**Background**
Laboratories and workshops with piped specialty gas need a tapping point at each bench. There a user shuts off the supply, sets a lower working pressure by hand and reads it. We want a panel-mounted gas regulator stick: shut-off, pressure regulator and gauge in one line, ready to screw to the wall and connect.

**Goals**
- Take nitrogen, argon, helium or oxygen at up to 100 bar, and hold 150 bar on the supply side in a proof test.
- Let the user set the outlet up to 10 bar. However far the control is turned, regulated pressure must stay below 15 bar as the supply runs down.
- Pass at least 8 m³/h of nitrogen at a 5 bar outlet with only 15 bar left in the supply.
- Shut off in one short movement, with open and shut visible at a glance.
- Need no more than 3 N m at any hand control.
- Leak less than 1e-8 mbar l/s of helium outward.
- Allow the regulator's wearing parts to be changed with the unit on the wall.

**Constraints**
- The wall frames are drilled for M6 screws on 272 x 102 mm.
- Supply and outlet are 12.7 mm (1/2 inch) tube, joined by the site's standard twin-ferrule fittings with 3/4-20 nuts.
- The unit stays within 340 x 140 mm on the wall and 200 mm out from it, controls included, and weighs under 4 kg.
- It works indoors from -30 to +74 °C, without electric power.
- Everything the gas touches must suit oxygen and be free of oil and grease.
- We expect 1,500 units a year. This is a premium product: tightness and cleanliness come before cost, but the quantity must justify any special tooling.

# The design

Two load cases govern. The supply side sees 100 bar in use and 150 bar in proof. The outlet side sees only what the regulator lets through, so the control needs a hard stop. Oxygen rules out grease and most rubbers in the gas path, so I build it from stainless steel, nickel alloys and fluoropolymers, with PEEK for one bearing.

**One line, three units**

I first consider a single drilled manifold. It must be as wide as the regulator, and a steel block of 200 x 65 x 45 mm weighs 4.6 kg before drilling, over the 4 kg limit. Separate units in line carry metal only where it is needed, and each can be replaced.

They join by 1/2 NPT threads on PTFE tape. A parallel thread with a shoulder stops at whatever angle it likes, while a taper thread can stop half a turn early or late, so lever and gauge both face the room. Half a turn moves the valve 0.9 mm along the line, so the valve's bracket has slotted feet.

The line sits on a hat-section plate of 1.5 mm 304 sheet, 300 x 120 mm, its deck 22.5 mm off the wall. A flat plate would leave no room behind it for the two M5 screws that go up into the regulator's foot. The wall slots are 14.5 x 6.5 mm on the frame's 272 x 102 mm.

**Shutting off in a quarter turn**

A needle valve seals well but takes several turns and doesn't show its state. A ball valve does both jobs with one lever. The ball is 18 mm with an 8 mm bore, floating between two PTFE seats. Shut at 100 bar, it pushes about 1 kN onto the downstream seat, which is 11 MPa on 94 mm² of projected contact. PTFE creeps at that load, so the seats are enclosed, and a disc spring behind the upstream one keeps about 150 N on both.

Around the stem, PTFE packing is loaded through two opposed nests of three disc springs: 3 x 797 N = 2.4 kN. Gas at 100 bar on the 14.2 mm box pushes back with 1.6 kN. The stem's collar lies under a PEEK bearing, so pressure cannot blow the stem out while the packing bolt is in. Unscrewed under gas, the bolt frees the stem, so a quarter-turn valve sealed by a metal diaphragm must replace the ball valve, with torque and flow worked out anew. Two ribs inside the lever's hub meet two posts on the valve neck, 90 degrees apart.

**Balancing gas against a spring**

A piston regulator is compact, but its sliding seal adds friction, which shifts the set pressure. I use a metal diaphragm, 0.15 mm of nickel alloy C-22, with one shallow arch between 19 and 48 mm. Its effective area is about 9 cm².

That area follows from the supply running down. The seat orifice is 4 mm, so 100 bar pushes the poppet shut with 12.6 mm² x 10 MPa = 126 N, and this force fades with the supply. On 9 cm² the outlet climbs about 1.4 bar. A diaphragm of half the diameter has a quarter of the area; from 100 down to 16 bar it would drift 4.7 bar, and a stop set at 11.6 bar would end at about 16, over the limit.

The range spring has four active coils of 5 mm chrome-silicon wire, about 149 N/mm. At the knob's stop it is 8.1 mm short of its free length and gives 1,207 N. Less 126 N of gas, 22 N of poppet spring and some 17 N for the foil, that balances about 11.6 bar. With no help from the supply it balances 13 bar. The wire's stress is then about 740 MPa, and the spring is 34 mm long against some 30 mm solid.

The stop is the knob's brass insert landing on the bonnet. The knob runs along the M10x1 adjusting screw and is jammed by a lock nut, so the stop can be set at assembly. Nine turns back from the stop, the spring is free.

The diaphragm may move down 0.5 mm before the chamber floor stops it. After a 0.1 mm nose gap, the poppet lifts 0.4 mm and opens about 3.4 mm² at its 45 degree seat. The seat is PCTFE, harder than PTFE, under a screwed retainer. A slit PTFE damper, wedged in a conical sleeve by the poppet spring, grips the poppet's tail against chatter. A 40 micron nickel filter guards the seat.

The foil's rim is clamped metal to metal on a bead 0.4 mm wide. The bonnet screws on with M62x1.5, has flats 50 mm apart and a vent that reveals a torn diaphragm.

**Making 1,500 a year**

Valve body, regulator body, connectors and tee are turned and milled from 316L bar, with reliefs behind their outside threads, and electropolished. Castings would need patterns and leave porosity to chase at 1e-8. Plate and bracket are laser-cut and bent, with an inside radius of one thickness and holes clear of the bends. The diaphragm is blanked and pressed. Polymer seals are turned from rod.

Lever (PA6-GF30), knob and knob cover (both ABS) are injection moulded, with draft and thin, hollow sections. Lever and knob are moulded over brass inserts that carry the threads. These are the main special tools; whether 1,500 a year repays them is not yet costed.

I buy the gauge (0 to 16 bar, back entry), tube nuts, ferrules, filter, disc springs and fasteners, with the wetted ones cleaned for oxygen.

**Building it up**

Filter, sleeve, poppet group, seat and retainer go into the regulator body. Diaphragm, stop plate, range spring and button follow, then the bonnet with its screw, then the knob, lock nut and cover. The ball valve is closed by its two end connectors and filled from the top with stem, bearing, packing, springs and bolt. Valve and tee screw into the regulator and the gauge into the tee. Bracket, panel nut and lever go on, the plate is screwed to the regulator from behind and to the bracket from the front, and ferrules and nuts come last.

**What holds and what is open**

- **Supply, 100 and 150 bar:** the walls meet it. The 2.1 mm behind the inlet's tube thread sees 15 MPa x 6.45 / 2.1 = 46 MPa, against 380 MPa yield. The regulator seat isn't shown to hold: at 150 bar it sees some 45 MPa, and PCTFE yields at about 40. An orifice under 4 mm must widen the contact, with flow and drift worked out again before the test. The packing misses it and goes with the ball valve: the gas pushes on it with 2.38 kN, which uses up the springs' whole 2.4 kN.
- **Outlet up to 10 bar, never 15:** met by calculation at low flow, with 11.6 bar at the stop and 13 bar at worst. At full lift the outlet may sag below 10 bar, which is to be tested.
- **Flow:** to be tested. At full lift, 3.4 mm² x 16 bar absolute x 0.2 l/s per mm² and bar x 0.8 gives about 31 m³/h.
- **Shut-off:** met as drawn, 90 degrees between stops, with the lever along the line when open. To be checked again on the new valve with its interlock.
- **3 N m:** to be tested. I estimate 1.8 N m at the ball valve's lever and 1.5 N m at the knob.
- **Helium leak:** missed, and to be tested after the changes, the relief valve's seat included. Taped threads and permeation through PTFE are the risks: at some 1e-7 cm²/s, one end seal passes 1e-7 x 0.8 cm² / 0.14 cm x 100 bar = 6e-5 mbar l/s. It goes with the ball valve; metal-gasket joints with union nuts, which leave lever and gauge facing the room, must replace the taped threads.
- **Service on the wall:** met for seat, poppet and diaphragm, through the bonnet. The filter and the ball valve's seats and end seals need the line taken apart. For the filter this is a miss: it must move into a wider well under a wider regulator seat, reached through the bonnet. How it closes off at both ends without lifting that seat has to be worked out.
- **Wall and tube interfaces:** met. Slots 6.5 mm wide on 272 x 102 mm take the M6 screws, and both ends take 12.7 mm tube with 3/4-20 nuts.
- **Size:** met as drawn, 300 x 120 mm of the 340 x 140 allowed, and 175 mm of 200 out with the knob fully backed off.
- **Mass:** met as drawn, 3.5 kg against 4. Size and mass are to be worked out again with the new valve, joints, bypass and relief valve.
- **-30 to +74 °C:** materials chosen for it; to be tested.
- **Oxygen:** missed. Materials are chosen and the wetted bought parts cleaned for it, but a sudden 100 bar at the shut seat could ignite the polymer. The lever can cause it daily, so a slow bypass, which springs shut when let go, must fill the regulator before an interlock frees the lever to open. Shutting must never be blocked. The bypass's bore and filling time have to be worked out; then cleanliness of the made parts and pressure shock are to be tested. Until all of this is done, no oxygen goes in.
- **Cost:** not costed. The price of the moulds and press tool, spread over 1,500 units a year, must be compared with other ways of making their parts before they are ordered.

Two weaknesses stay open. Spring and diaphragm stiffness make the outlet sag by an estimated 1.4 to 2.6 bar from shut to full lift, so 10 bar is not assured at full flow; if the test confirms it, a wider diaphragm with a stronger range spring, or a longer, softer spring with more knob travel, must follow. The foil's stress, estimated below 700 MPa at the arch's feet, needs a life test, and a new arch if it cracks. A third must go: nothing relieves the outlet if the seat leaks. The tee needs a relief valve piped outdoors, set above 13 bar and sized to keep the gauge within its 16.

None of these changes is in the model that follows. All of them must be made before release, those that hang on a test only if it calls for them.

design.py (build123d, millimetres) builds the pieces and their assembly, and ends with product, the parts list, where each made piece names the folder of its shop programs. Its other words: bodies: what moves as one, the first standing still; joins: how the copies of a body hold; joints: a tree, each at 0 in the pose drawn; after: joints that move first; holds_by: the pair that keeps a setting, or hand, or load; stops: copies that meet at the end of a range; followers: pushed along until they touch; springs: their two ends; order: each copy with the way it comes from, and how far; show: about six seconds of the product at work; stands: false if it is held, hung or bolted down; mounted: what a wall, door or bench holds; bends: pressed aside as the other moves; yearly: how many are made in a year; spec: the ratings, loads, sizes and flows of such a product. Part 1 of 2:

FILE: design.py
"""Panel-mounted gas regulator stick: ball valve, diaphragm regulator and gauge tee on a hat plate."""
from math import cos, radians, sin, tan

from build123d import *


# Plate and bracket
SHEET, BEND_R, CORNER_R = 1.5, 1.5, 2
PLATE_L, PLATE_W, DECK_W, DECK_Z = 300, 120, 83, 22.5
WALL_SLOT, WALL_SLOT_PITCH = (14.5, 6.5), (272, 102)  # for M6 wall screws
AXIS_Z, VALVE_X, GAUGE_X = 49, -93, 79.5
BRACKET_L, BRACKET_W, BRACKET_SPAN, BRACKET_HOLE = 30, 44, 80, 22.5
SCREW_CLEAR, FOOT_SLOT_L, FOOT_SCREW_X, FOOT_SCREW_Y = 5.5, 22, VALVE_X - 6, 31.5
CLINCH_HOLE = 6.4
MOUNT_PITCH, MOUNT_SLOT_L, MOUNT_SLOT_Y = 22.2, 13, 14.5
WASHER_T, LOCK_WASHER_T, CAP_SCREW_L, FOOT_SCREW_L, SET_SCREW_L = 1, 1.2, 10, 8, 10

# Threads: major diameter and pitch
NPT_HALF, NPT_QUARTER = (21.3, 1.814), (13.7, 1.411)  # 1/2 and 1/4 NPT; nipples and ports are cut 1 in 16 and drawn plain
NPT_GAUGE_D, NPT_HAND_TIGHT = {NPT_HALF: 19.77, NPT_QUARTER: 12.49}, {NPT_HALF: 8.13, NPT_QUARTER: 5.79}  # E1 and L1 of ASME B1.20.1
WRENCH_TURNS = 2.5  # past hand-tight, as drawn; half a turn more or less stands valve, tee and gauge upright
TUBE_THREAD = (19.05, 1.27)  # 3/4-20 UNEF
NECK_THREAD, PANEL_THREAD = (22, 1), (34, 1)
END_THREAD, PLUG_THREAD, BONNET_THREAD, SCREW_THREAD = (20, 1), (16, 1), (62, 1.5), (10, 1)
M5, M6 = (5, 0.8), (6, 1)
RELIEF, EDGE, PLAY, CENTRE_DEPTH, PILOT_L, HEX_TURN = 2, 0.5, 0.05, 1.5, 1, 30

# Twin-ferrule ends for 1/2 inch tube
SOCKET_D, SOCKET_DEPTH, CONE_D, CONE_ANGLE, TUBE_END_L, TUBE_RELIEF = 12.9, 12.7, 15.2, 20, 12, 3
NUT_AF, NUT_L, NUT_HEX_L, NUT_END_D = 22.2, 17.5, 14.5, 21
NUT_DEPTH, NUT_THREAD_L, NUT_POCKET_D, DRIVE_ANGLE, LEAD_IN = 14.8, 11, 16.7, 15, 0.4  # pocket and drive cone centre the ferrules
FERRULE_D, FERRULE_TIP_D, FRONT_L, FRONT_ANGLE, FERRULE_MOUTH = 16.5, 13.5, 7, 17, 1
BACK_L, BACK_NOSE_D, BACK_FLANGE = 3.5, 14.5, 1.6
FRONT_Z = (FERRULE_TIP_D - CONE_D) / 2 / tan(radians(CONE_ANGLE))
BACK_Z = FRONT_Z + FRONT_L - FERRULE_MOUTH + (FERRULE_TIP_D - SOCKET_D) / 2
NUT_Z = BACK_Z + BACK_L - NUT_DEPTH

# Nipple and tee
PIPE_D, PIPE_THREAD_L, PIPE_RELIEF, PIPE_CHAMFER = 22, 19.5, 4, 1.8
TEE_W, TEE_L, TEE_BOSS_L = 25, 26, 10
GAUGE_TAP_DEPTH, GAUGE_PORT_DEPTH = 12, 14.5

# Ball valve; heights from the ball's centre
VALVE_L, VALVE_W, NECK_Z, RIM_D, RIM_H = 30, 32, 36, 20.5, 1.5
END_AF, END_HEX_L, PANEL_NUT_AF, PANEL_NUT_H, PANEL_NUT_TURN = 25, 8.5, 25, 6, 18
POST_Z, POST_BORE, POST_ANGLE, QUARTER_TURN = 40.5, 17, 65, 90  # two stop posts inside the lever's hub
BALL_D, BALL_L, FLOW_D, SLOT_W, SLOT_Z = 18, 15.8, 8, 4, 6.5
END_NOSE_L, END_TAP_DEPTH, END_SEAL_D, END_SEAL_BORE, END_SEAL_T = 9.5, 11.5, 23, 20.2, 1.2  # the seal as squeezed
BALL_SEAT_D, BALL_SEAT_BORE, BALL_SEAT_X, SEAT_POCKET_D = 16.1, 8.6, (5.7, 10), 16.2
SEAT_SPRING = (16, 8.2, 0.4, 0.15)  # DIN 2093 C 16: outside, bore, thickness, and what is left of its 0.5 cone at 150 N
STEM_D, STEM_TOP, STEM_FLAT, STEM_FLAT_L, TANG_D, TANG_H = 7, 52.5, 0.8, 8, 9, 3
STEM_COLLAR_D, STEM_COLLAR_Z, STEM_COLLAR_T, STEM_CLEAR = 11, 12.5, 1.5, 0.2
BOX_D, BOX_TAP_Z, BEARING_T, GLAND_T, PACKING_H, SQUEEZE = 14.2, 25, 3, 1.5, 4, 0.05  # stuffing box
DISC_SPRING, NESTED = (14, 7.2, 0.8, 0.075), 3  # DIN 2093 A 14; two opposed nests put 2.4 kN on the packing
PLUG_HEAD_D, PLUG_AF, BOLT_THREAD_L, BOLT_L, BOLT_HEX_L = 12.5, 11, 8, 14.5, 5
END_X, NECK_THREAD_Z = VALVE_L / 2, VALVE_W / 2 + PILOT_L + RELIEF
DISC_T, SEAT_SPRING_H = DISC_SPRING[2], sum(SEAT_SPRING[2:])
BOX_Z = STEM_COLLAR_Z + STEM_COLLAR_T + STEM_CLEAR
PACKING_Z = BOX_Z + BEARING_T
DISC_Z = PACKING_Z + PACKING_H + GLAND_T
BOLT_Z = DISC_Z + 2 * (NESTED * DISC_T + DISC_SPRING[3])

# Lever; heights from the underside of its grip
LEVER_Z, HUB_D, HUB_H, HUB_LUG, SET_SCREW_Z, SET_SCREW_HOLE = 45.5, 26, 9, (8, 1.5), 3.8, 8
TAIL_L, TAIL_W, NOSE_L, NOSE_W, TIP_L, TIP_W = 53, 12, 26, 14, 33, 4
CROWN_H, CROWN_X, CROWN_R, CROWN_ACROSS_R = 12, -3, 450, 32
HUB_FLAT_L, RIB_PITCH, RIB_W, LEVER_DRAFT, LEVER_FILLET = 8, 1.8, 0.7, 3, 0.8
ARROWS, ARROW_DEPTH = ((-49, 10, 8, 3), (12, 17, 12, 5)), 0.4  # each: start, length, width, notch
HUB_BORE, LEVER_WALL, INSERT_AF, INSERT_END_D, INSERT_END_L = 21.2, 2.5, 18, 16, 1.5
LEVER_INSERT_Z, LEVER_INSERT_L, LEVER_INSERT_DEPTH = -2.5, 11.5, 10

# Regulator; heights from the axis of its ports
BODY_D, BODY_Z0, BODY_Z1, WAIST_D, FOOT_D, FOOT_AF, PORT_MOUTH_D = 65, -20, 19.5, 59.5, 47, 36, 26
FOOT_Z = DECK_Z - AXIS_Z
COLLAR_D, COLLAR_Z0, COLLAR_Z1, STEP_D, STEP_AF, STEP_Z = 72, 25.5, 40, 56, 50, 49.5
PANEL_THREAD_Z, TOWER_D, VENT_D, VENT_Z, BONNET_TURN = 67, 32.6, 2, 37.3, -19
PORT_TAP_DEPTH, PORT_DEPTH, MOUNT_TAP_DEPTH, MOUNT_DEPTH = 18.5, 21.5, 9, 12
FILTER_D, FILTER_T, FILTER_GRIP, FILTER_LEAD, FILTER_CONE_D, INLET_D, OUTLET_D, OUTLET_X = 12, 2, 0.08, 0.3, 10, 6, 5, 13
BODY_THREAD_Z, LAND_D, LAND_Z, CHAMBER_D, POCKET_D, POCKET_Z, CHANNEL_W = 32, 53, 34, 48, 17, 29.5, 4
BEAD_W, BEAD_H = 0.4, 0.2  # the narrow beads on which diaphragm and seat seal
WELL_D, WELL_Z, SEAT_Z, SEAT_D, SEAT_T, ORIFICE_D, SEAT_CONE = 8, -11, 21.5, 11, 3, 4, 0.5
RETAINER_L, RETAINER_HEX_L, RETAINER_BORE = 11, 3.5, 5
SLEEVE_H, SLEEVE_MOUTH, SLEEVE_BORE, WEDGE_ANGLE = 7.5, 6.8, 4.5, 20
DAMPER_D, DAMPER_END_D, DAMPER_Z, DAMPER_H, DAMPER_SLIT = 6.6, 5, 1.5, 5.5, 1.5
POPPET_NOSE_D, POPPET_HEAD_D, POPPET_HEAD_Z, POPPET_TAIL_D, POPPET_TRAVEL, NOSE_GAP = 2.2, 6.4, 18.5, 4, 0.8, 0.1
DIAPHRAGM_T, ARCH_ANGLE, FOIL_R, RIM_SKIRT_D, RIM_SKIRT_H, STROKE = 0.15, 22, 0.6, LAND_D + 0.2, 1.4, 0.5
PAD_D, PAD_H, STOP_PLATE_D, STOP_PLATE_H, STOP_GAP, SPIGOT_D, SPIGOT_H = 19, 2.5, 34, 5, 0.2, 16.5, 3
BONNET_THREAD_L, SPRING_BORE, CEILING_Z, BONNET_Z = 6, 28, 89, 98
BUTTON_D, BUTTON_T, SCREW_COLLAR_D, SCREW_COLLAR_T, CUP_R = 27.5, 4, 14, 2, 3
SCREW_L, SCREW_SLOT_W, SCREW_SLOT_DEPTH, KNOB_TRAVEL = 33.5, 1.5, 1.5, 8
BACK_OFF = 1  # the screw backs off so much further, which frees the range spring and lets the poppet shut
POPPET_SPRING_Z = WELL_Z + DAMPER_Z + DAMPER_H
POPPET_SPRING = dict(wire=1, outer=6.4, active_coils=10, free_length=26.5, fitted_length=POPPET_HEAD_Z - POPPET_SPRING_Z)
RANGE_SPRING = dict(wire=5, outer=27, active_coils=4, free_length=42.1, fitted_length=42)
PORT_CHAMFER = (PORT_MOUTH_D - NPT_HALF[0]) / 2  # the port's gauge plane lies at its foot
CLAMP_Z = LAND_Z + DIAPHRAGM_T
RANGE_SPRING_Z = CLAMP_Z + STOP_PLATE_H
BUTTON_Z = RANGE_SPRING_Z + RANGE_SPRING["fitted_length"]
POINT = tan(radians(31))  # height of a 118 degree drill point for each mm of radius
SCREW_Z, SCREW_TIP_R = CEILING_Z - BACK_OFF, CUP_R - PLAY
CUP_Z = SCREW_Z - SCREW_COLLAR_T - SCREW_TIP_R - BUTTON_Z

# Knob; heights from its skirt
KNOB_Z, KNOB_H, KNOB_D, SKIRT_D, KNOB_WIDEST, KNOB_TOP_D, KNOB_TURN = 76, 49, 55, 46, 40, 45, 28
FLUTES, FLUTE_R, FLUTE_ROOT_R, COVER_D = 7, 30, 23.9, 42.5
SKIRT_BORE, WEB_T, BOSS_D, KNOB_INSERT_L, DRAFT, MOULD_FILLET = 42.5, 2.5, 25, 9, 0.6, 0.6
COVER_T, COVER_GAP, LEG_R, LEG_W, LEG_T, HOOK_W, BARB = 2.5, 0.2, 18, 12, 1.3, 8, 0.8
PRY_W, PRY_DEPTH, PRY_TURN = 4, 1, 45  # notch for a screwdriver
KNOB_INSERT_Z = BONNET_Z + KNOB_TRAVEL - KNOB_Z
WEB_Z = KNOB_INSERT_Z + INSERT_END_L
COVER_H = KNOB_H - WEB_Z - WEB_T

# Gauge; heights from the axis of the tee
GAUGE_D, GAUGE_Z0, GAUGE_Z1, DIAL_Z, GAUGE_ZERO, GAUGE_SWEEP = 54, 28.5, 53, 47, -40, 270
DIMPLES, DIMPLE_TURN, POINTER_L, TICK_R = 4, 38, 20, 22
TICKS = ((33, 2, 0.3), (9, 4, 0.6))  # each: count, length, width
GAUGE_THREAD_L, GAUGE_SQUARE_Z, GAUGE_AF, CASE_WALL = 15, 21, 14, 0.6

CUT = Mode.SUBTRACT
UP = (Align.CENTER, Align.CENTER, Align.MIN)


def core(thread):
    return round(thread[0] - thread[1], 1)


def root(thread):
    return round(thread[0] - 1.5 * thread[1], 1)


def made_up(thread):
    """How far the tip of a tightened pipe thread lies past its port's gauge plane."""
    return round(NPT_HAND_TIGHT[thread] + WRENCH_TURNS * thread[1], 1)


def revolved(*points, mode=Mode.ADD):
    """A round feature about Z, from (diameter, height) points, closed along the axis."""
    with BuildSketch(Plane.XZ) as section:
        points = [(0, points[0][1]), *points, (0, points[-1][1])]
        Polygon(*dict.fromkeys((d / 2, z) for d, z in points), align=None)
    revolve(section.sketch, Axis.Z, mode=mode)


def boss(d, z0, z1, low=0, high=0):
    """A round step, chamfered at its low and high end."""
    revolved((d - 2 * low, z0), (d, z0 + low), (d, z1 - high), (d - 2 * high, z1))


def bore(d, z0, z1):
    revolved((d, z0), (d, z1), mode=CUT)


def drilled(plane, d, depth, point=True):
    """A blind hole that goes down from the plane."""
    with BuildPart() as hole:
        revolved((d, 0), (d, -depth), (0, -depth - point * POINT * d / 2))
    add(plane * hole.part, mode=CUT)


def tapped(plane, thread, thread_depth, depth, point=True):
    drilled(plane, thread[0], thread_depth, point=False)
    drilled(plane, core(thread), depth, point)


def hexagon(af, z0, z1, chamfered=True):
    with BuildPart() as prism:
        with BuildSketch(Plane.XY.offset(z0)):
            RegularPolygon(af / 2, 6, major_radius=False)
        extrude(amount=z1 - z0)
        if chamfered:
            face_d, h = af - EDGE, 0.1 * af * tan(radians(30))
            revolved((face_d, z0), (face_d + 0.2 * af, z0 + h), (face_d + 0.2 * af, z1 - h), (face_d, z1), mode=Mode.INTERSECT)
    add(prism.part)


def milled_hexagon(z0, z1):
    with BuildSketch(Plane.XY.offset(z0)) as waste:
        Circle(PLUG_AF)
        RegularPolygon(PLUG_AF / 2, 6, major_radius=False, mode=CUT)
    extrude(waste.sketch, z1 - z0, mode=CUT)


def gaps(start, angle):
    """Two opposite fans about Z, each from start over the angle."""
    with BuildSketch() as fans:
        with PolarLocations(0, 2, start):
            Polygon((0, 0), *[(HUB_D * cos(radians(a)), HUB_D * sin(radians(a))) for a in (0, angle / 2, angle)], align=None)
    return fans.sketch


def ring(outer, inner, height):
    with BuildPart() as piece:
        Cylinder(outer / 2, height, align=UP)
        Hole(inner / 2)
    return piece.part


def hat(length, span, width, height):
    """A hat section along X, its feet on z = 0."""
    with BuildPart() as strip:
        with BuildSketch(Plane.YZ):
            wall, foot, top = (width - SHEET) / 2, SHEET / 2, height - SHEET / 2
            with BuildLine():
                FilletPolyline((-span / 2, foot), (-wall, foot), (-wall, top), (wall, top), (wall, foot), (span / 2, foot), radius=BEND_R + SHEET / 2)
            trace(line_width=SHEET)
        extrude(amount=length / 2, both=True)
        corners = strip.edges().filter_by(Axis.Z).group_by(Axis.Y)
        fillet(corners[0] + corners[-1], CORNER_R)
    add(strip.part)


def make_base_plate():
    with BuildPart() as plate:
        hat(PLATE_L, PLATE_W, DECK_W, DECK_Z)
        with BuildSketch():
            with GridLocations(*WALL_SLOT_PITCH, 2, 2):
                SlotOverall(*WALL_SLOT)
            with GridLocations(0, 2 * MOUNT_SLOT_Y, 1, 2):
                SlotOverall(MOUNT_SLOT_L, SCREW_CLEAR, rotation=90)
            with Locations((FOOT_SCREW_X, 0)), GridLocations(0, 2 * FOOT_SCREW_Y, 1, 2):
                Circle(CLINCH_HOLE / 2)
        extrude(amount=DECK_Z, mode=CUT)
    return plate.part


BRACKET_H = AXIS_Z + VALVE_W / 2 + SHEET - DECK_Z


def make_valve_bracket():
    with BuildPart() as bracket:
        hat(BRACKET_L, BRACKET_SPAN, BRACKET_W, BRACKET_H)
        with BuildSketch():
            Circle(BRACKET_HOLE / 2)
            with GridLocations(0, 2 * FOOT_SCREW_Y, 1, 2):
                SlotOverall(FOOT_SLOT_L, SCREW_CLEAR)
        extrude(amount=BRACKET_H, mode=CUT)
    return bracket.part


def tube_end(z):
    """Male end of a twin-ferrule fitting for 12.7 mm tube, standing on z."""
    mouth, cone_l = z + TUBE_END_L, (CONE_D - SOCKET_D) / 2 / tan(radians(CONE_ANGLE))
    boss(root(TUBE_THREAD), z, z + TUBE_RELIEF)
    boss(TUBE_THREAD[0], z + TUBE_RELIEF, mouth, 0.6, 0.9)
    revolved((CONE_D, mouth), (SOCKET_D, mouth - cone_l), (SOCKET_D, mouth - SOCKET_DEPTH), mode=CUT)


def pipe_end(shoulder, tip):
    """A plain nipple from the shoulder, ending in a male 1/2 NPT thread."""
    way, d, relief_d = (1 if tip > shoulder else -1), NPT_HALF[0], root(NPT_HALF)
    back = [(d - 2 * PIPE_CHAMFER, 0), (d, PIPE_CHAMFER), (d, PIPE_THREAD_L - 0.8), (d - 1.6, PIPE_THREAD_L), (relief_d, PIPE_THREAD_L)]
    back += [(relief_d, PIPE_THREAD_L + PIPE_RELIEF - 0.8), (PIPE_D - 1.6, PIPE_THREAD_L + PIPE_RELIEF - 0.8), (PIPE_D, PIPE_THREAD_L + PIPE_RELIEF)]
    revolved(*[(dia, tip - way * s) for dia, s in back], (PIPE_D, shoulder))


def valve_end(pocket_x):
    """The hexagon, and the nose that screws into the valve body and holds a seat."""
    hexagon(END_AF, 0, END_HEX_L)
    boss(END_THREAD[0], -PILOT_L, 0)
    boss(root(END_THREAD), END_THREAD_Z, -PILOT_L)
    boss(END_THREAD[0], -END_NOSE_L, END_THREAD_Z, low=0.7)
    bore(SEAT_POCKET_D, -END_NOSE_L, pocket_x - END_X)


PIPE_TIP_X, GAUGE_TIP_Z = BODY_D / 2 - PORT_CHAMFER - made_up(NPT_HALF), TEE_W / 2 - made_up(NPT_QUARTER)
END_THREAD_Z, NIPPLE_L = -PILOT_L - RELIEF, -VALVE_X - END_X - PIPE_TIP_X
TEE_TIP, TEE_MOUTH = PIPE_TIP_X - GAUGE_X, TEE_L / 2 + TEE_BOSS_L + TUBE_END_L


def make_inlet_connector():
    with BuildPart() as connector:
        valve_end(BALL_SEAT_X[1] + SEAT_SPRING_H)
        tube_end(END_HEX_L)
        Hole(FLOW_D / 2)
    return connector.part


def make_outlet_nipple():
    with BuildPart() as nipple:
        valve_end(BALL_SEAT_X[1])
        pipe_end(END_HEX_L, NIPPLE_L)
        Hole(FLOW_D / 2)
    return nipple.part


def make_gauge_tee():
    with BuildPart() as tee:
        Box(TEE_W, TEE_W, TEE_L)
        pipe_end(-TEE_L / 2, TEE_TIP)
        boss(PIPE_D, TEE_L / 2, TEE_L / 2 + TEE_BOSS_L, high=EDGE)
        tube_end(TEE_L / 2 + TEE_BOSS_L)
        Hole(FLOW_D / 2)
        drilled(Plane.ZY.offset(TEE_W / 2), NPT_QUARTER[0], GAUGE_PORT_DEPTH, point=False)  # gauge port, 1/4 NPT
    return tee.part


def make_valve_body():
    top = VALVE_W / 2
    with BuildPart() as body:
        Box(VALVE_L, VALVE_W, VALVE_W)
        boss(NECK_THREAD[0], top, top + PILOT_L)  # centres the bracket
        boss(root(NECK_THREAD), top, NECK_THREAD_Z)
        boss(NECK_THREAD[0], NECK_THREAD_Z, NECK_Z - RIM_H, high=0.75)
        boss(RIM_D, NECK_Z - RIM_H, POST_Z)
        bore(POST_BORE, NECK_Z, POST_Z)
        extrude(Pos(0, 0, NECK_Z) * gaps(POST_ANGLE, 180 - POST_ANGLE), POST_Z - NECK_Z, mode=CUT)
        tapped(Plane.XY.offset(NECK_Z), PLUG_THREAD, NECK_Z - BOX_TAP_Z, NECK_Z - BOX_TAP_Z + RELIEF, point=False)
        bore(BOX_D, BOX_Z, NECK_Z)
        bore(STEM_COLLAR_D + STEM_CLEAR, STEM_COLLAR_Z, NECK_Z)
        bore(TANG_D + STEM_CLEAR, 0, NECK_Z)
        for face in (Plane.YZ.offset(VALVE_L / 2), Plane.ZY.offset(VALVE_L / 2)):
            tapped(face, END_THREAD, END_TAP_DEPTH, VALVE_L / 2, point=False)
            drilled(face, END_SEAL_D, END_SEAL_T, point=False)
    return body.part


def make_ball():
    """Bored along Z, slotted on +Y."""
    with BuildPart() as ball:
        Sphere(BALL_D / 2)
        Box(2 * BALL_D, 2 * BALL_D, BALL_L, mode=Mode.INTERSECT)
        Hole(FLOW_D / 2)
        with Locations((0, SLOT_Z + BALL_D / 2, 0)):
            Box(BALL_D, BALL_D, SLOT_W, mode=CUT)
    return ball.part


def make_ball_seat():
    with BuildPart() as seat:
        boss(BALL_SEAT_D, *BALL_SEAT_X)
        Hole(BALL_SEAT_BORE / 2)
        Sphere(BALL_D / 2, mode=CUT)
    return seat.part


def make_end_seal():
    return ring(END_SEAL_D, END_SEAL_BORE, END_SEAL_T)


TANG_Z, TANG_W = SLOT_Z + 0.2, SLOT_W - 2 * PLAY


def make_stem():
    with BuildPart() as stem:
        boss(TANG_D, TANG_Z, STEM_COLLAR_Z, low=0.2)
        boss(STEM_D - PLAY, STEM_COLLAR_Z, STEM_TOP, high=EDGE)
        boss(STEM_COLLAR_D, STEM_COLLAR_Z, STEM_COLLAR_Z + STEM_COLLAR_T)
        revolved((2 * CENTRE_DEPTH * tan(radians(30)), STEM_TOP), (0, STEM_TOP - CENTRE_DEPTH), mode=CUT)  # centre hole
        with Locations((0, 0, TANG_Z)), GridLocations(TANG_W + TANG_D, 0, 2, 1):
            Box(TANG_D, TANG_D, TANG_H, align=UP, mode=CUT)
        with Locations((0, STEM_FLAT - STEM_D, STEM_TOP - STEM_FLAT_L)):
            Box(STEM_D, STEM_D, STEM_FLAT_L, align=UP, mode=CUT)
    return stem.part


def make_stem_bearing():
    return ring(BOX_D - 2 * PLAY, STEM_D, BEARING_T)


def make_packing():
    return ring(BOX_D + SQUEEZE, STEM_D - PLAY - SQUEEZE, PACKING_H)


def make_gland():
    return ring(BOX_D - 2 * PLAY, STEM_D + 0.1, GLAND_T)


def make_packing_bolt():
    with BuildPart() as bolt:
        boss(PLUG_THREAD[0], 0, BOLT_THREAD_L, 0.7, 0.7)
        boss(PLUG_HEAD_D, BOLT_THREAD_L, BOLT_L, high=EDGE)
        milled_hexagon(BOLT_L - BOLT_HEX_L, BOLT_L)
        Hole((STEM_D + 0.1) / 2)
    return bolt.part


def make_panel_nut():
    with BuildPart() as nut:
        hexagon(PANEL_NUT_AF, 0, PANEL_NUT_H)
        Hole(NECK_THREAD[0] / 2)
    return nut.part


def lever_insert_outside():
    with BuildPart() as insert:
        boss(INSERT_END_D, 0, INSERT_END_L)
        hexagon(INSERT_AF, INSERT_END_L, LEVER_INSERT_L, chamfered=False)
    return insert.part


def make_lever_insert():
    with BuildPart() as insert:
        add(lever_insert_outside())
        bore(STEM_D, 0, LEVER_INSERT_DEPTH)
        drilled(Plane.XZ.offset(INSERT_AF / 2).shift_origin((0, -INSERT_AF / 2, SET_SCREW_Z - LEVER_INSERT_Z)), M6[0], INSERT_AF / 2, point=False)
    return insert.part


def crown(below):
    """The room under the lever's domed top, or under a skin so far below it."""
    with BuildPart() as dome:
        with BuildSketch(Plane.YZ.offset(CROWN_X)):
            with Locations((0, CROWN_H - CROWN_ACROSS_R)):
                Circle(CROWN_ACROSS_R - below)
        axis = Axis((CROWN_X, 0, CROWN_H - CROWN_R), (0, 1, 0))
        revolve(axis=axis, revolution_arc=24)
    return dome.part.rotate(axis, -12)


def make_lever():
    half = [(-TAIL_L, TAIL_W / 2), (-HUB_FLAT_L / 2, HUB_D / 2), (HUB_FLAT_L / 2, HUB_D / 2), (NOSE_L, NOSE_W / 2), (TIP_L, TIP_W / 2)]
    outline = [(x, -y) for x, y in half] + half[::-1]
    with BuildPart() as arrow:
        with BuildSketch():
            for x, length, width, notch in ARROWS:
                Polygon((x, -width / 2), (x + length, 0), (x, width / 2), (x + notch, 0), align=None)
        extrude(amount=CROWN_H + 1)
        add(crown(ARROW_DEPTH), mode=CUT)
    with BuildPart() as hollows:
        with BuildSketch():
            Polygon(*outline, align=None)
            offset(amount=-LEVER_WALL - 0.5, kind=Kind.INTERSECTION)
            Circle(HUB_D / 2 - 0.3, mode=CUT)
        extrude(amount=CROWN_H, taper=1)
        add(crown(LEVER_WALL), mode=Mode.INTERSECT)
    with BuildPart() as lever:
        with BuildSketch():
            Polygon(*outline, align=None)
        extrude(amount=CROWN_H + 1, taper=LEVER_DRAFT)
        add(crown(0), mode=Mode.INTERSECT)
        fillet(lever.edges().filter_by(lambda e: min(v.Z for v in e.vertices()) > 1), LEVER_FILLET)
        for start, end in ((half[1], half[0]), (half[2], half[3])):  # ribbed flanks
            for side in (1, -1):
                a, b = Vector(start[0], side * start[1]), Vector(end[0], side * end[1])
                along = (b - a).normalized()
                inward = Vector(along.Y, -along.X) * side * (1 if along.X > 0 else -1)
                lean = Vector(0, 0, 1) + inward * tan(radians(LEVER_DRAFT))
                count = int(((b - a).length - HUB_FLAT_L / 2) / RIB_PITCH)
                with Locations(*[Plane(a + along * (HUB_FLAT_L / 2 + k * RIB_PITCH), along, lean) for k in range(count)]):
                    Box(RIB_W, RIB_W, 2 * CROWN_H, rotation=(0, 0, 45), mode=CUT)
        hub_d = HUB_D - 2 * EDGE
        revolved((hub_d, 0), (hub_d - 0.3, -HUB_H))
        with BuildSketch(Plane.XY.offset(-HUB_H)):  # lug under the tail
            Rectangle(HUB_D, HUB_LUG[0], align=(Align.MAX, Align.CENTER))
            Circle((hub_d - 0.3) / 2, mode=Mode.INTERSECT)
            Circle(HUB_BORE / 2, mode=CUT)
        extrude(amount=-HUB_LUG[1], taper=1)
        with BuildSketch(Plane.XY.offset(-HUB_H)):  # room for the posts, between two stop ribs
            add(gaps(0, POST_ANGLE + QUARTER_TURN))
            Circle(HUB_BORE / 2, mode=Mode.INTERSECT)
            Circle(POST_BORE / 2)
        extrude(amount=HUB_H + LEVER_INSERT_Z, taper=0.5, mode=CUT)
        add([hollows.part, arrow.part, Pos(0, 0, LEVER_INSERT_Z) * lever_insert_outside()], mode=CUT)
        add(set_screw_hole(HUB_D), mode=CUT)
    return lever.part


def set_screw_hole(length):
    with BuildPart() as hole:
        with BuildSketch(Plane.XZ.offset(INSERT_AF / 2)), Locations((0, SET_SCREW_Z)):
            Circle(SET_SCREW_HOLE / 2)
        extrude(amount=length, taper=-1)
    return hole.part


def make_regulator_body():
    with BuildPart() as body:
        boss(FOOT_D, FOOT_Z, BODY_Z0, low=EDGE)
        with Locations((0, 0, FOOT_Z)), GridLocations(0, FOOT_AF + FOOT_D, 1, 2):
            Box(FOOT_D, FOOT_D, BODY_Z0 - FOOT_Z, align=UP, mode=CUT)
        boss(BODY_D, BODY_Z0, BODY_Z1, EDGE, 1.2)
        boss(WAIST_D, BODY_Z1, COLLAR_Z0)
        boss(BONNET_THREAD[0], COLLAR_Z0, BODY_THREAD_Z, 0.8, 1)
        boss(LAND_D, BODY_THREAD_Z, LAND_Z - BEAD_H, high=0.3)
        boss(CHAMBER_D + 2 * BEAD_W + 4 * BEAD_H, LAND_Z - BEAD_H, LAND_Z, high=BEAD_H)
        revolved((CHAMBER_D + 2 * BEAD_H, LAND_Z), (CHAMBER_D, LAND_Z - BEAD_H), (CHAMBER_D, LAND_Z - STROKE), mode=CUT)  # its floor stops the diaphragm
        bore(POCKET_D, POCKET_Z, LAND_Z)
        with Locations((OUTLET_X / 2, 0, POCKET_Z)):
            Box(OUTLET_X, CHANNEL_W, LAND_Z - POCKET_Z, align=UP, mode=CUT)
        bore(PLUG_THREAD[0], SEAT_Z, POCKET_Z)
        bore(PLUG_THREAD[0] + 0.4, SEAT_Z, SEAT_Z + RELIEF)
        bore(WELL_D, WELL_Z, SEAT_Z)
        drilled(Plane.XY.shift_origin((OUTLET_X, 0, 0)).offset(LAND_Z), OUTLET_D, LAND_Z)
        inlet, outlet = Plane.ZY.offset(BODY_D / 2), Plane.YZ.offset(BODY_D / 2)
        for port in (inlet, outlet):  # 1/2 NPT
            with Locations(port):
                CounterSinkHole(NPT_HALF[0] / 2, PORT_MOUTH_D / 2, PORT_DEPTH, 90)
        with Locations(inlet.offset(-PORT_DEPTH)):
            CounterSinkHole((FILTER_D - FILTER_GRIP) / 2, FILTER_D / 2 + FILTER_LEAD, FILTER_T, 90)
        drilled(inlet, FILTER_CONE_D, PORT_DEPTH + FILTER_T + EDGE)  # frees the filter's back
        drilled(inlet, INLET_D, BODY_D / 2 - 1, point=False)
        for side in (1, -1):
            tapped(Plane((0, side * MOUNT_PITCH / 2, FOOT_Z), z_dir=(0, 0, -1)), M5, MOUNT_TAP_DEPTH, MOUNT_DEPTH)
    return body.part


def wedge(d):
    """Where the cone of sleeve and damper has the diameter d, from the sleeve's foot."""
    return d, DAMPER_Z + (d - DAMPER_END_D) / 2 / tan(radians(WEDGE_ANGLE))


def make_sleeve():
    with BuildPart() as sleeve:
        boss(WELL_D - PLAY, 0, SLEEVE_H, low=0.7)
        revolved((SLEEVE_BORE, 0), wedge(SLEEVE_BORE), wedge(SLEEVE_MOUTH), (SLEEVE_MOUTH, SLEEVE_H), mode=CUT)
    return sleeve.part


def make_damper():
    """A slit cone: the poppet spring wedges it into the sleeve, which closes it on the poppet's tail."""
    top = DAMPER_Z + DAMPER_H
    with BuildPart() as damper:
        revolved(wedge(DAMPER_END_D), wedge(DAMPER_D), (DAMPER_D, top))
        with Locations((0, 0, top)):
            CounterSinkHole((POPPET_TAIL_D - SQUEEZE) / 2, POPPET_TAIL_D / 2 + 0.2, counter_sink_angle=90)
        Box(DAMPER_SLIT, DAMPER_D, top, align=(Align.CENTER, Align.MIN, Align.MIN), mode=CUT)
    return damper.part


POPPET_Z = WELL_Z + POPPET_TRAVEL


def make_poppet():
    """Its origin is where the seat's face lies when it is shut."""
    cone = lambda d: (d, SEAT_CONE + (ORIFICE_D - d) / 2)
    with BuildPart() as poppet:
        boss(POPPET_TAIL_D, POPPET_Z - SEAT_Z, POPPET_HEAD_Z - SEAT_Z, low=EDGE)
        revolved((POPPET_HEAD_D, POPPET_HEAD_Z - SEAT_Z), cone(POPPET_HEAD_D), cone(POPPET_NOSE_D))
        boss(POPPET_NOSE_D, 0, LAND_Z - NOSE_GAP - SEAT_Z, high=0.3)
    return poppet.part


def make_regulator_seat(d=SEAT_D):
    """As it lies under the tightened retainer, its bead pressed flat on the body's ledge."""
    with BuildPart() as seat:
        add(ring(d, ORIFICE_D, SEAT_T))
        chamfer(seat.edges().group_by(Axis.Z)[0].sort_by(SortBy.RADIUS)[0], SEAT_CONE)
    return seat.part


def make_seat_retainer():
    head_z = RETAINER_L - RETAINER_HEX_L
    with BuildPart() as retainer:
        boss(PLUG_THREAD[0], 0, head_z, 0.7, 0.7)
        boss(PLUG_HEAD_D, head_z, RETAINER_L, high=EDGE)
        milled_hexagon(head_z, RETAINER_L)
        bore(SEAT_D, 0, SEAT_T)
        Hole(RETAINER_BORE / 2)
    return retainer.part


def under_foil(skin, depth):
    """What lies under the diaphragm's lower face, or under a face a skin above it, down to the depth."""
    arch_r = (CHAMBER_D - PAD_D) / 4 / sin(radians(ARCH_ANGLE)) - FOIL_R
    with BuildPart() as form:
        with BuildSketch(Plane.XZ):
            with BuildLine():
                edge = Line((0, skin), (PAD_D / 2, skin))
                for radius, turn in ((FOIL_R - skin, 1), (arch_r + skin, -2), (FOIL_R - skin, 1)):
                    edge = JernArc(edge @ 1, edge % 1, radius, turn * ARCH_ANGLE)
                edge = Line(edge @ 1, (RIM_SKIRT_D / 2 - FOIL_R, skin))
                edge = JernArc(edge @ 1, edge % 1, FOIL_R + skin, -90)
                Polyline(edge @ 1, (RIM_SKIRT_D / 2 + skin, -depth), (0, -depth), (0, skin))
            make_face()
        revolve(axis=Axis.Z)
    return form.part


def make_diaphragm():
    """One shallow arch, which the gas only stretches; the skirt centres it on the body."""
    with BuildPart() as diaphragm:
        add(under_foil(DIAPHRAGM_T, RIM_SKIRT_H))
        add(under_foil(0, RIM_SKIRT_H), mode=CUT)
    return diaphragm.part


def backing(d, width, z):
    """A short cone that backs a foot of the diaphragm's arch, outward or (width < 0) inward from the diameter d."""
    return (d + width / 5, z), (d + width / 5 + 2 * width, z + abs(width) * tan(radians(ARCH_ANGLE)))


def make_stop_plate():
    foot, flank = backing(PAD_D, 1, 0)
    with BuildPart() as plate:
        revolved(foot, flank, (flank[0], PAD_H))
        boss(STOP_PLATE_D, PAD_H, STOP_PLATE_H, EDGE, 0.3)
        boss(SPIGOT_D, STOP_PLATE_H, STOP_PLATE_H + SPIGOT_H, high=EDGE)
    return plate.part


def make_spring_button():
    with BuildPart() as button:
        boss(SPIGOT_D, -SPIGOT_H, 0, low=EDGE)
        boss(BUTTON_D, 0, BUTTON_T, 0.3, EDGE)
        with Locations((0, 0, CUP_Z + CUP_R)):
            Sphere(CUP_R, mode=CUT)
    return button.part


def coil(spring):
    return ring(spring["outer"], spring["outer"] - 2 * spring["wire"], spring["fitted_length"])


def make_poppet_spring():
    return coil(POPPET_SPRING)


def make_range_spring():
    return coil(RANGE_SPRING)


def make_bonnet():
    """Drawn at the heights of the regulator body."""
    relief_z, stop_z = COLLAR_Z0 + BONNET_THREAD_L, RANGE_SPRING_Z + STOP_GAP
    with BuildPart() as bonnet:
        boss(COLLAR_D, COLLAR_Z0, COLLAR_Z1, EDGE, 0.8)
        boss(STEP_D, COLLAR_Z1, STEP_Z, high=EDGE)
        with Locations((0, 0, COLLAR_Z1)), GridLocations(0, STEP_AF + STEP_D, 1, 2):
            Box(STEP_D, STEP_D, STEP_Z - COLLAR_Z1, align=UP, mode=CUT)
        boss(root(PANEL_THREAD) - EDGE, STEP_Z, PANEL_THREAD_Z + RELIEF)
        boss(PANEL_THREAD[0], STEP_Z + RELIEF, PANEL_THREAD_Z, high=0.7)
        boss(TOWER_D, PANEL_THREAD_Z + RELIEF, BONNET_Z, high=1)
        bore(BONNET_THREAD[0], COLLAR_Z0, relief_z)
        bore(BONNET_THREAD[0] + 0.4, relief_z, CLAMP_Z)  # the clamp face is greased, and slides on the foil that the dry bead holds
        revolved(*backing(CHAMBER_D, -1, CLAMP_Z), (STOP_PLATE_D + 3, stop_z), mode=CUT)
        bore(SPRING_BORE, stop_z, CEILING_Z)
        Hole(SCREW_THREAD[0] / 2)
        drilled(Plane.XZ.shift_origin((0, 0, VENT_Z)).offset(COLLAR_D / 2), VENT_D, (COLLAR_D - STOP_PLATE_D) / 2)
    return bonnet.part


def make_adjusting_screw():
    with BuildPart() as screw:
        with Locations((0, 0, -SCREW_COLLAR_T)):
            Sphere(SCREW_TIP_R, arc_size2=0, align=(Align.CENTER, Align.CENTER, Align.MAX))
        boss(SCREW_COLLAR_D, -SCREW_COLLAR_T, 0)
        boss(root(SCREW_THREAD), 0, RELIEF)
        boss(SCREW_THREAD[0], RELIEF, SCREW_L, high=0.7)
        with Locations((0, 0, SCREW_L - SCREW_SLOT_DEPTH)):
            Box(SCREW_COLLAR_D, SCREW_SLOT_W, SCREW_SLOT_DEPTH, align=UP, mode=CUT)
    return screw.part


def knob_insert_outside():
    with BuildPart() as insert:
        boss(INSERT_END_D, 0, KNOB_INSERT_L)
        hexagon(INSERT_AF, INSERT_END_L, KNOB_INSERT_L - INSERT_END_L, chamfered=False)
    return insert.part


def make_knob_insert():
    with BuildPart() as insert:
        add(knob_insert_outside())
        Hole(SCREW_THREAD[0] / 2)
    return insert.part


def drafted(h):
    """What a diameter changes by over the height h."""
    return 2 * h * tan(radians(DRAFT))


def hook_windows():
    with BuildPart() as windows:
        with BuildSketch(Plane.XY.offset(WEB_Z)), PolarLocations(LEG_R - BARB / 2, 2, 90):
            Rectangle(LEG_T + BARB + 2 * COVER_GAP, HOOK_W + 4 * COVER_GAP)
        extrude(amount=WEB_T, taper=1)
    return windows.part


def make_knob():
    with BuildPart() as flute:
        revolved((2 * FLUTE_R + drafted(KNOB_WIDEST), 0), (2 * FLUTE_R, KNOB_WIDEST), (2 * FLUTE_R + drafted(KNOB_H - KNOB_WIDEST), KNOB_H))
    with BuildPart() as knob:
        with BuildSketch(Plane.XZ) as section:
            with BuildLine():
                Polyline((KNOB_TOP_D / 2, KNOB_H), (0, KNOB_H), (0, 0), (SKIRT_D / 2, 0), (KNOB_D / 2, KNOB_WIDEST))
                TangentArc((KNOB_D / 2, KNOB_WIDEST), (KNOB_TOP_D / 2, KNOB_H), tangent=(-0.05, 1))
            make_face()
            fillet(section.vertices().group_by(Axis.Y)[0].sort_by(Axis.X)[-1], 1)
        revolve(axis=Axis.Z)
        with PolarLocations(FLUTE_ROOT_R + FLUTE_R, FLUTES, 180 / FLUTES):
            add(flute.part, mode=CUT)
        revolved((SKIRT_BORE, 0), (SKIRT_BORE - drafted(WEB_Z), WEB_Z), mode=CUT)
        revolved((COVER_D, KNOB_H), (COVER_D - drafted(COVER_H), KNOB_H - COVER_H), mode=CUT)
        revolved((BOSS_D - 0.1, KNOB_INSERT_Z), (BOSS_D, WEB_Z), (BOSS_D, WEB_Z + WEB_T), (BOSS_D - 0.2, KNOB_INSERT_Z + KNOB_INSERT_L))
        fillet(knob.edges().filter_by(GeomType.CIRCLE).filter_by_position(Axis.Z, WEB_Z - PLAY, WEB_Z + WEB_T + PLAY), MOULD_FILLET)
        add([Pos(0, 0, KNOB_INSERT_Z) * knob_insert_outside(), hook_windows()], mode=CUT)
    return knob.part


def make_knob_cover():
    """Four legs stand on the knob's web; two of them go on through it as hooks."""
    inner, outer, catch = LEG_R - LEG_T / 2, LEG_R + LEG_T / 2, COVER_GAP - COVER_H - WEB_T
    with BuildPart() as hook:
        with BuildSketch(Plane.XZ):
            Polygon((inner, -COVER_H), (inner + 0.1, catch - 4 * BARB), (outer - 0.3, catch - 4 * BARB), (outer + BARB, catch - BARB), (outer, catch), (outer, -COVER_H), align=None)
        extrude(amount=HOOK_W / 2, both=True)
    with BuildPart() as cover:
        boss(COVER_D - 2 * COVER_GAP, -COVER_T, 0)
        with BuildSketch(), PolarLocations(COVER_D / 2 - COVER_GAP, 1, PRY_TURN):
            RectangleRounded(2 * PRY_DEPTH, PRY_W, MOULD_FILLET)
        extrude(amount=-COVER_T, taper=-DRAFT, mode=CUT)
        with BuildSketch(Plane.XY.offset(-COVER_H)), PolarLocations(LEG_R, 4):
            Rectangle(LEG_T, LEG_W)
        extrude(amount=COVER_H - COVER_T, taper=-DRAFT)
        with PolarLocations(0, 2, 90):
            add(hook.part)
    return cover.part


# Bought parts
def drive_cone(d, z):
    """The shallow cone by which a tube nut pushes its back ferrule, from the diameter d to the bore at z."""
    return (d, z - (d - SOCKET_D) / 2 * tan(radians(DRIVE_ANGLE))), (SOCKET_D, z)


def make_tube_nut():
    with BuildPart() as nut:
        hexagon(NUT_AF, 0, NUT_HEX_L)
        boss(NUT_END_D, NUT_HEX_L, NUT_L, high=EDGE)
        bore(TUBE_THREAD[0], 0, NUT_THREAD_L)
        revolved((NUT_POCKET_D, 0), *drive_cone(NUT_POCKET_D, NUT_DEPTH), mode=CUT)
        with Locations((0, 0, NUT_L)):
            CounterSinkHole(SOCKET_D / 2, SOCKET_D / 2 + LEAD_IN, counter_sink_angle=90)
    return nut.part


def make_front_ferrule():
    with BuildPart() as ferrule:
        revolved((FERRULE_TIP_D, 0), (FERRULE_D, (FERRULE_D - FERRULE_TIP_D) / 2 / tan(radians(FRONT_ANGLE))), (FERRULE_D, FRONT_L))
        with Locations((0, 0, FRONT_L)):
            CounterSinkHole(SOCKET_D / 2, SOCKET_D / 2 + FERRULE_MOUTH, counter_sink_angle=90)
    return ferrule.part


def make_back_ferrule():
    with BuildPart() as ferrule:
        boss(BACK_NOSE_D, 0, BACK_L - BACK_FLANGE, low=(BACK_NOSE_D - FERRULE_TIP_D) / 2)
        revolved((FERRULE_D, BACK_L - BACK_FLANGE), *drive_cone(FERRULE_D, BACK_L))
        with Locations((0, 0, BACK_L)):
            CounterSinkHole(SOCKET_D / 2, SOCKET_D / 2 + LEAD_IN, counter_sink_angle=90)
    return ferrule.part


def make_gauge_socket():
    with BuildPart() as socket:
        boss(NPT_QUARTER[0], GAUGE_TIP_Z, GAUGE_SQUARE_Z, low=1)
        with Locations((0, 0, GAUGE_SQUARE_Z)):
            Box(GAUGE_AF, GAUGE_AF, GAUGE_Z0 - GAUGE_SQUARE_Z, align=UP)
        bore(3, GAUGE_TIP_Z, GAUGE_SQUARE_Z)
    return socket.part


def make_gauge_case():
    with BuildPart() as case:
        boss(GAUGE_D, GAUGE_Z0, GAUGE_Z1)
        fillet(case.edges().group_by(Axis.Z)[0], 1.5)
        bore(GAUGE_D - 2 * CASE_WALL, DIAL_Z, GAUGE_Z1)
        with Locations((0, 0, GAUGE_Z1 - 3.5)), PolarLocations(GAUGE_D / 2 + 1.7, DIMPLES, DIMPLE_TURN):  # dimples that hold the window
            Sphere(2, mode=CUT)
    return case.part


def make_gauge_dial():
    with BuildPart() as dial:
        with BuildSketch(Plane.XY.offset(DIAL_Z)):
            Circle(GAUGE_D / 2 - CASE_WALL - 1.5)
            for count, length, width in TICKS:
                with PolarLocations(TICK_R - length / 2, count, GAUGE_ZERO, -GAUGE_SWEEP, endpoint=True):
                    Rectangle(length, width, mode=CUT)
        extrude(amount=0.5)
    return dial.part


def make_gauge_pointer():
    with BuildPart() as pointer:
        with BuildSketch(Plane.XY.offset(DIAL_Z + 1.5)):
            Polygon((-POINTER_L / 2, -1.3), (POINTER_L, -0.2), (POINTER_L, 0.2), (-POINTER_L / 2, 1.3), align=None)
        extrude(amount=0.4)
        boss(4, DIAL_Z + 0.6, DIAL_Z + 2.5, high=EDGE)
    return pointer.part


def make_gauge_window():
    with BuildPart() as window:
        boss(GAUGE_D - 2 * CASE_WALL, DIAL_Z, GAUGE_Z1)
        boss(GAUGE_D, GAUGE_Z1, GAUGE_Z1 + 1, high=0.6)
        bore(GAUGE_D - 2 * CASE_WALL - 2.6, DIAL_Z, GAUGE_Z1 - EDGE)
    return window.part


def make_filter():
    with BuildPart() as disc:
        Cylinder(FILTER_D / 2, FILTER_T, align=UP)
    return disc.part


def coned(outer, inner, thickness, cone):
    """A disc spring as it is loaded."""
    with BuildPart() as disc:
        with BuildSketch(Plane.XZ):
            Polygon((outer / 2, 0), (outer / 2, thickness), (inner / 2, thickness + cone), (inner / 2, cone), align=None)
        revolve(axis=Axis.Z)
    return disc.part


def make_disc_spring():
    return coned(*DISC_SPRING)


def make_seat_spring():
    return coned(*SEAT_SPRING)


def hex_socket(af, top, depth):
    with BuildSketch(Plane.XY.offset(top)) as socket:
        RegularPolygon(af / 2, 6, major_radius=False)
    extrude(socket.sketch, -depth, mode=CUT)


def make_cap_screw(length=CAP_SCREW_L):
    with BuildPart() as screw:
        boss(M5[0], -length, 0, low=0.6)
        boss(8.5, 0, 5, high=0.4)
        hex_socket(4, 5, 2.75)
    return screw.part


def make_foot_screw():
    return make_cap_screw(FOOT_SCREW_L)


def make_set_screw():
    with BuildPart() as screw:
        boss(M6[0], -SET_SCREW_L, 0, low=0.75)
        hex_socket(3, 0, 3.5)
    return screw.part


def make_washer():
    return ring(10, 5.3, WASHER_T)


def make_lock_washer():
    with BuildPart() as washer:
        add(ring(9.2, 5.1, LOCK_WASHER_T))
        with Locations(Location((4, 0, LOCK_WASHER_T / 2), (30, 0, 0))):
            Box(5, 0.3, 5, mode=CUT)
    return washer.part


def make_clinch_nut():
    with BuildPart() as nut:
        boss(CLINCH_HOLE, -0.9, 0)
        boss(8.7, 0, 2)
        Hole(M5[0] / 2)
    return nut.part


def make_lock_nut():
    with BuildPart() as nut:
        hexagon(16, 0, 5)
        Hole(SCREW_THREAD[0] / 2)
    return nut.part

if __name__ == "__main__":
    regulator, valve, gauge = Pos(0, 0, AXIS_Z), Pos(VALVE_X, 0, AXIS_Z), Pos(GAUGE_X, 0, AXIS_Z)
    upstream, downstream, flipped = Rot(0, -90, 0), Rot(0, 90, 0), Rot(180, 0, 0)
    ports = [valve * way * Rot(0, 0, HEX_TURN) for way in (upstream, downstream)]
    tube_ends = [ports[0] * Pos(0, 0, END_X + END_HEX_L + TUBE_END_L), gauge * downstream * Rot(0, 0, HEX_TURN) * Pos(0, 0, TEE_MOUTH)]
    knob = regulator * Pos(0, 0, KNOB_Z) * Rot(0, 0, KNOB_TURN)
    lever = valve * Pos(0, 0, LEVER_Z)
    feet = [Pos(FOOT_SCREW_X, side * FOOT_SCREW_Y, DECK_Z) for side in (-1, 1)]
    mounts = [Pos(0, side * MOUNT_PITCH / 2, DECK_Z - SHEET) * flipped for side in (-1, 1)]
    discs = [valve * Pos(0, 0, DISC_Z + k * DISC_T) for k in range(NESTED)] + [valve * Pos(0, 0, BOLT_Z - k * DISC_T) * flipped for k in reversed(range(NESTED))]
    seats = [foot * Pos(0, 0, SHEET) for foot in feet] + mounts
    assembly = Compound(children=[
        Pos(0, 0, 0) * make_base_plate(),  # Base plate-1
        Pos(VALVE_X, 0, DECK_Z) * make_valve_bracket(),  # Valve bracket-1
        *[foot * Pos(0, 0, -SHEET) * flipped * make_clinch_nut() for foot in feet],  # Clinch nut
        *[seat * make_washer() for seat in seats],  # Washer
        *[seat * Pos(0, 0, WASHER_T) * make_lock_washer() for seat in seats],  # Lock washer
        *[seat * Pos(0, 0, WASHER_T + LOCK_WASHER_T) * make_foot_screw() for seat in seats[:2]],  # Foot screw
        *[seat * Pos(0, 0, WASHER_T + LOCK_WASHER_T) * make_cap_screw() for seat in seats[2:]],  # Cap screw
        valve * make_valve_body(),  # Valve body-1
        valve * Rot(90, 90, 0) * make_ball(),  # Ball-1
        *[port * make_ball_seat() for port in ports],  # Ball seat
        ports[0] * Pos(0, 0, BALL_SEAT_X[1]) * make_seat_spring(),  # Seat spring-1
        *[port * Pos(0, 0, END_X - END_SEAL_T) * make_end_seal() for port in ports],  # End seal
        ports[0] * Pos(0, 0, END_X) * make_inlet_connector(),  # Inlet connector-1
        ports[1] * Pos(0, 0, END_X) * make_outlet_nipple(),  # Outlet nipple-1
        valve * make_stem(),  # Stem-1
        valve * Pos(0, 0, BOX_Z) * make_stem_bearing(),  # Stem bearing-1
        valve * Pos(0, 0, PACKING_Z) * make_packing(),  # Packing-1
        valve * Pos(0, 0, PACKING_Z + PACKING_H) * make_gland(),  # Gland-1
        *[disc * make_disc_spring() for disc in discs],  # Disc spring
        valve * Pos(0, 0, BOLT_Z) * make_packing_bolt(),  # Packing bolt-1
        valve * Pos(0, 0, VALVE_W / 2 + SHEET) * Rot(0, 0, PANEL_NUT_TURN) * make_panel_nut(),  # Panel nut-1
        lever * make_lever(),  # Lever-1
        lever * Pos(0, 0, LEVER_INSERT_Z) * make_lever_insert(),  # Lever insert-1
        lever * Pos(0, STEM_FLAT - STEM_D / 2 - SET_SCREW_L, SET_SCREW_Z) * Rot(90, 0, 0) * make_set_screw(),  # Set screw-1
        regulator * make_regulator_body(),  # Regulator body-1
        regulator * upstream * Pos(0, 0, BODY_D / 2 - PORT_DEPTH - FILTER_T) * make_filter(),  # Filter-1
        regulator * Pos(0, 0, WELL_Z) * make_sleeve(),  # Sleeve-1
        regulator * Pos(0, 0, WELL_Z) * make_damper(),  # Damper-1
        regulator * Pos(0, 0, POPPET_SPRING_Z) * make_poppet_spring(),  # Poppet spring-1
        regulator * Pos(0, 0, SEAT_Z) * make_poppet(),  # Poppet-1
        regulator * Pos(0, 0, SEAT_Z) * make_regulator_seat(),  # Regulator seat-1
        regulator * Pos(0, 0, SEAT_Z) * make_seat_retainer(),  # Seat retainer-1
        regulator * Pos(0, 0, LAND_Z) * make_diaphragm(),  # Diaphragm-1
        regulator * Pos(0, 0, CLAMP_Z) * make_stop_plate(),  # Stop plate-1
        regulator * Pos(0, 0, RANGE_SPRING_Z) * make_range_spring(),  # Range spring-1
        regulator * Pos(0, 0, BUTTON_Z) * make_spring_button(),  # Spring button-1
        regulator * Rot(0, 0, BONNET_TURN) * make_bonnet(),  # Bonnet-1
        regulator * Pos(0, 0, SCREW_Z) * make_adjusting_screw(),  # Adjusting screw-1
        knob * make_knob(),  # Knob-1
        knob * Pos(0, 0, KNOB_INSERT_Z) * make_knob_insert(),  # Knob insert-1
        knob * Pos(0, 0, KNOB_INSERT_Z + KNOB_INSERT_L) * make_lock_nut(),  # Lock nut-1
        knob * Pos(0, 0, KNOB_H) * make_knob_cover(),  # Knob cover-1
        gauge * downstream * make_gauge_tee(),  # Gauge tee-1
        gauge * make_gauge_socket(),  # Gauge socket-1
        gauge * make_gauge_case(),  # Gauge case-1
        gauge * make_gauge_dial(),  # Gauge dial-1
        gauge * Rot(0, 0, GAUGE_ZERO) * make_gauge_pointer(),  # Gauge pointer-1
        gauge * make_gauge_window(),  # Gauge window-1
        *[end * Pos(0, 0, FRONT_Z) * make_front_ferrule() for end in tube_ends],  # Front ferrule
        *[end * Pos(0, 0, BACK_Z) * make_back_ferrule() for end in tube_ends],  # Back ferrule
        *[end * Pos(0, 0, NUT_Z) * make_tube_nut() for end in tube_ends],  # Tube nut
    ])


def made(name, material="stainless steel 316L", finish="stainless steel", **more):  # the 316L is cold-drawn bar of 380 MPa yield
    return {name: {"folder": name.lower().replace(" ", "_"), "material": material, "finish": finish, **more}}


def thread(size, start, end, male=True):
    start, end = [(0, 0, p) if isinstance(p, (int, float)) else p for p in (start, end)]
    return {"male": male, "d": size[0], "pitch": size[1], "from": start, "to": end}


def gauge_part(material, finish, grams, **more):
    return {"bought": "back-entry pressure gauge 50, 0 to 16 bar, 1/4 NPT, 316L wetted parts, cleaned for oxygen", "material": material, "finish": finish, "grams": grams, **more}


def fitting_part(name, grams, **more):
    return {"bought": f"{name} of a twin-ferrule fitting for 1/2 inch tube, 316, cleaned for oxygen", "material": "stainless steel 316", "finish": "stainless steel", "grams": grams, **more}


def on_axis(z, x=0):
    return [x, 0, AXIS_Z + z]


def put(*copies, way=(0, 0, 1), travel=60):
    return [{"put": [copy], "from": way, "travel": travel} for copy in copies]


LEFT, RIGHT, BELOW, FRONT = (-1, 0, 0), (1, 0, 0), (0, 0, -1), (0, -1, 0)
INLET_BAR, OUTLET_BAR = 100, 13  # the outlet is rated 10 bar, and reaches 13 at the knob's stop as the supply runs down
KNOB_OFF, KNOB_FULL, SET_ANGLE = -360 * BACK_OFF / SCREW_THREAD[1], 360 * KNOB_TRAVEL / SCREW_THREAD[1], 4 * 360
INLET_X, OUTLET_END_X = VALVE_X - END_X - END_HEX_L - TUBE_END_L, GAUGE_X + TEE_MOUTH
product = {
    "name": "Panel-mounted gas regulator stick",
    "yearly": 1500,
    "pieces": {
        **made("Base plate", "stainless steel 304", "polished stainless steel"),
        **made("Valve bracket", "stainless steel 304", "polished stainless steel"),
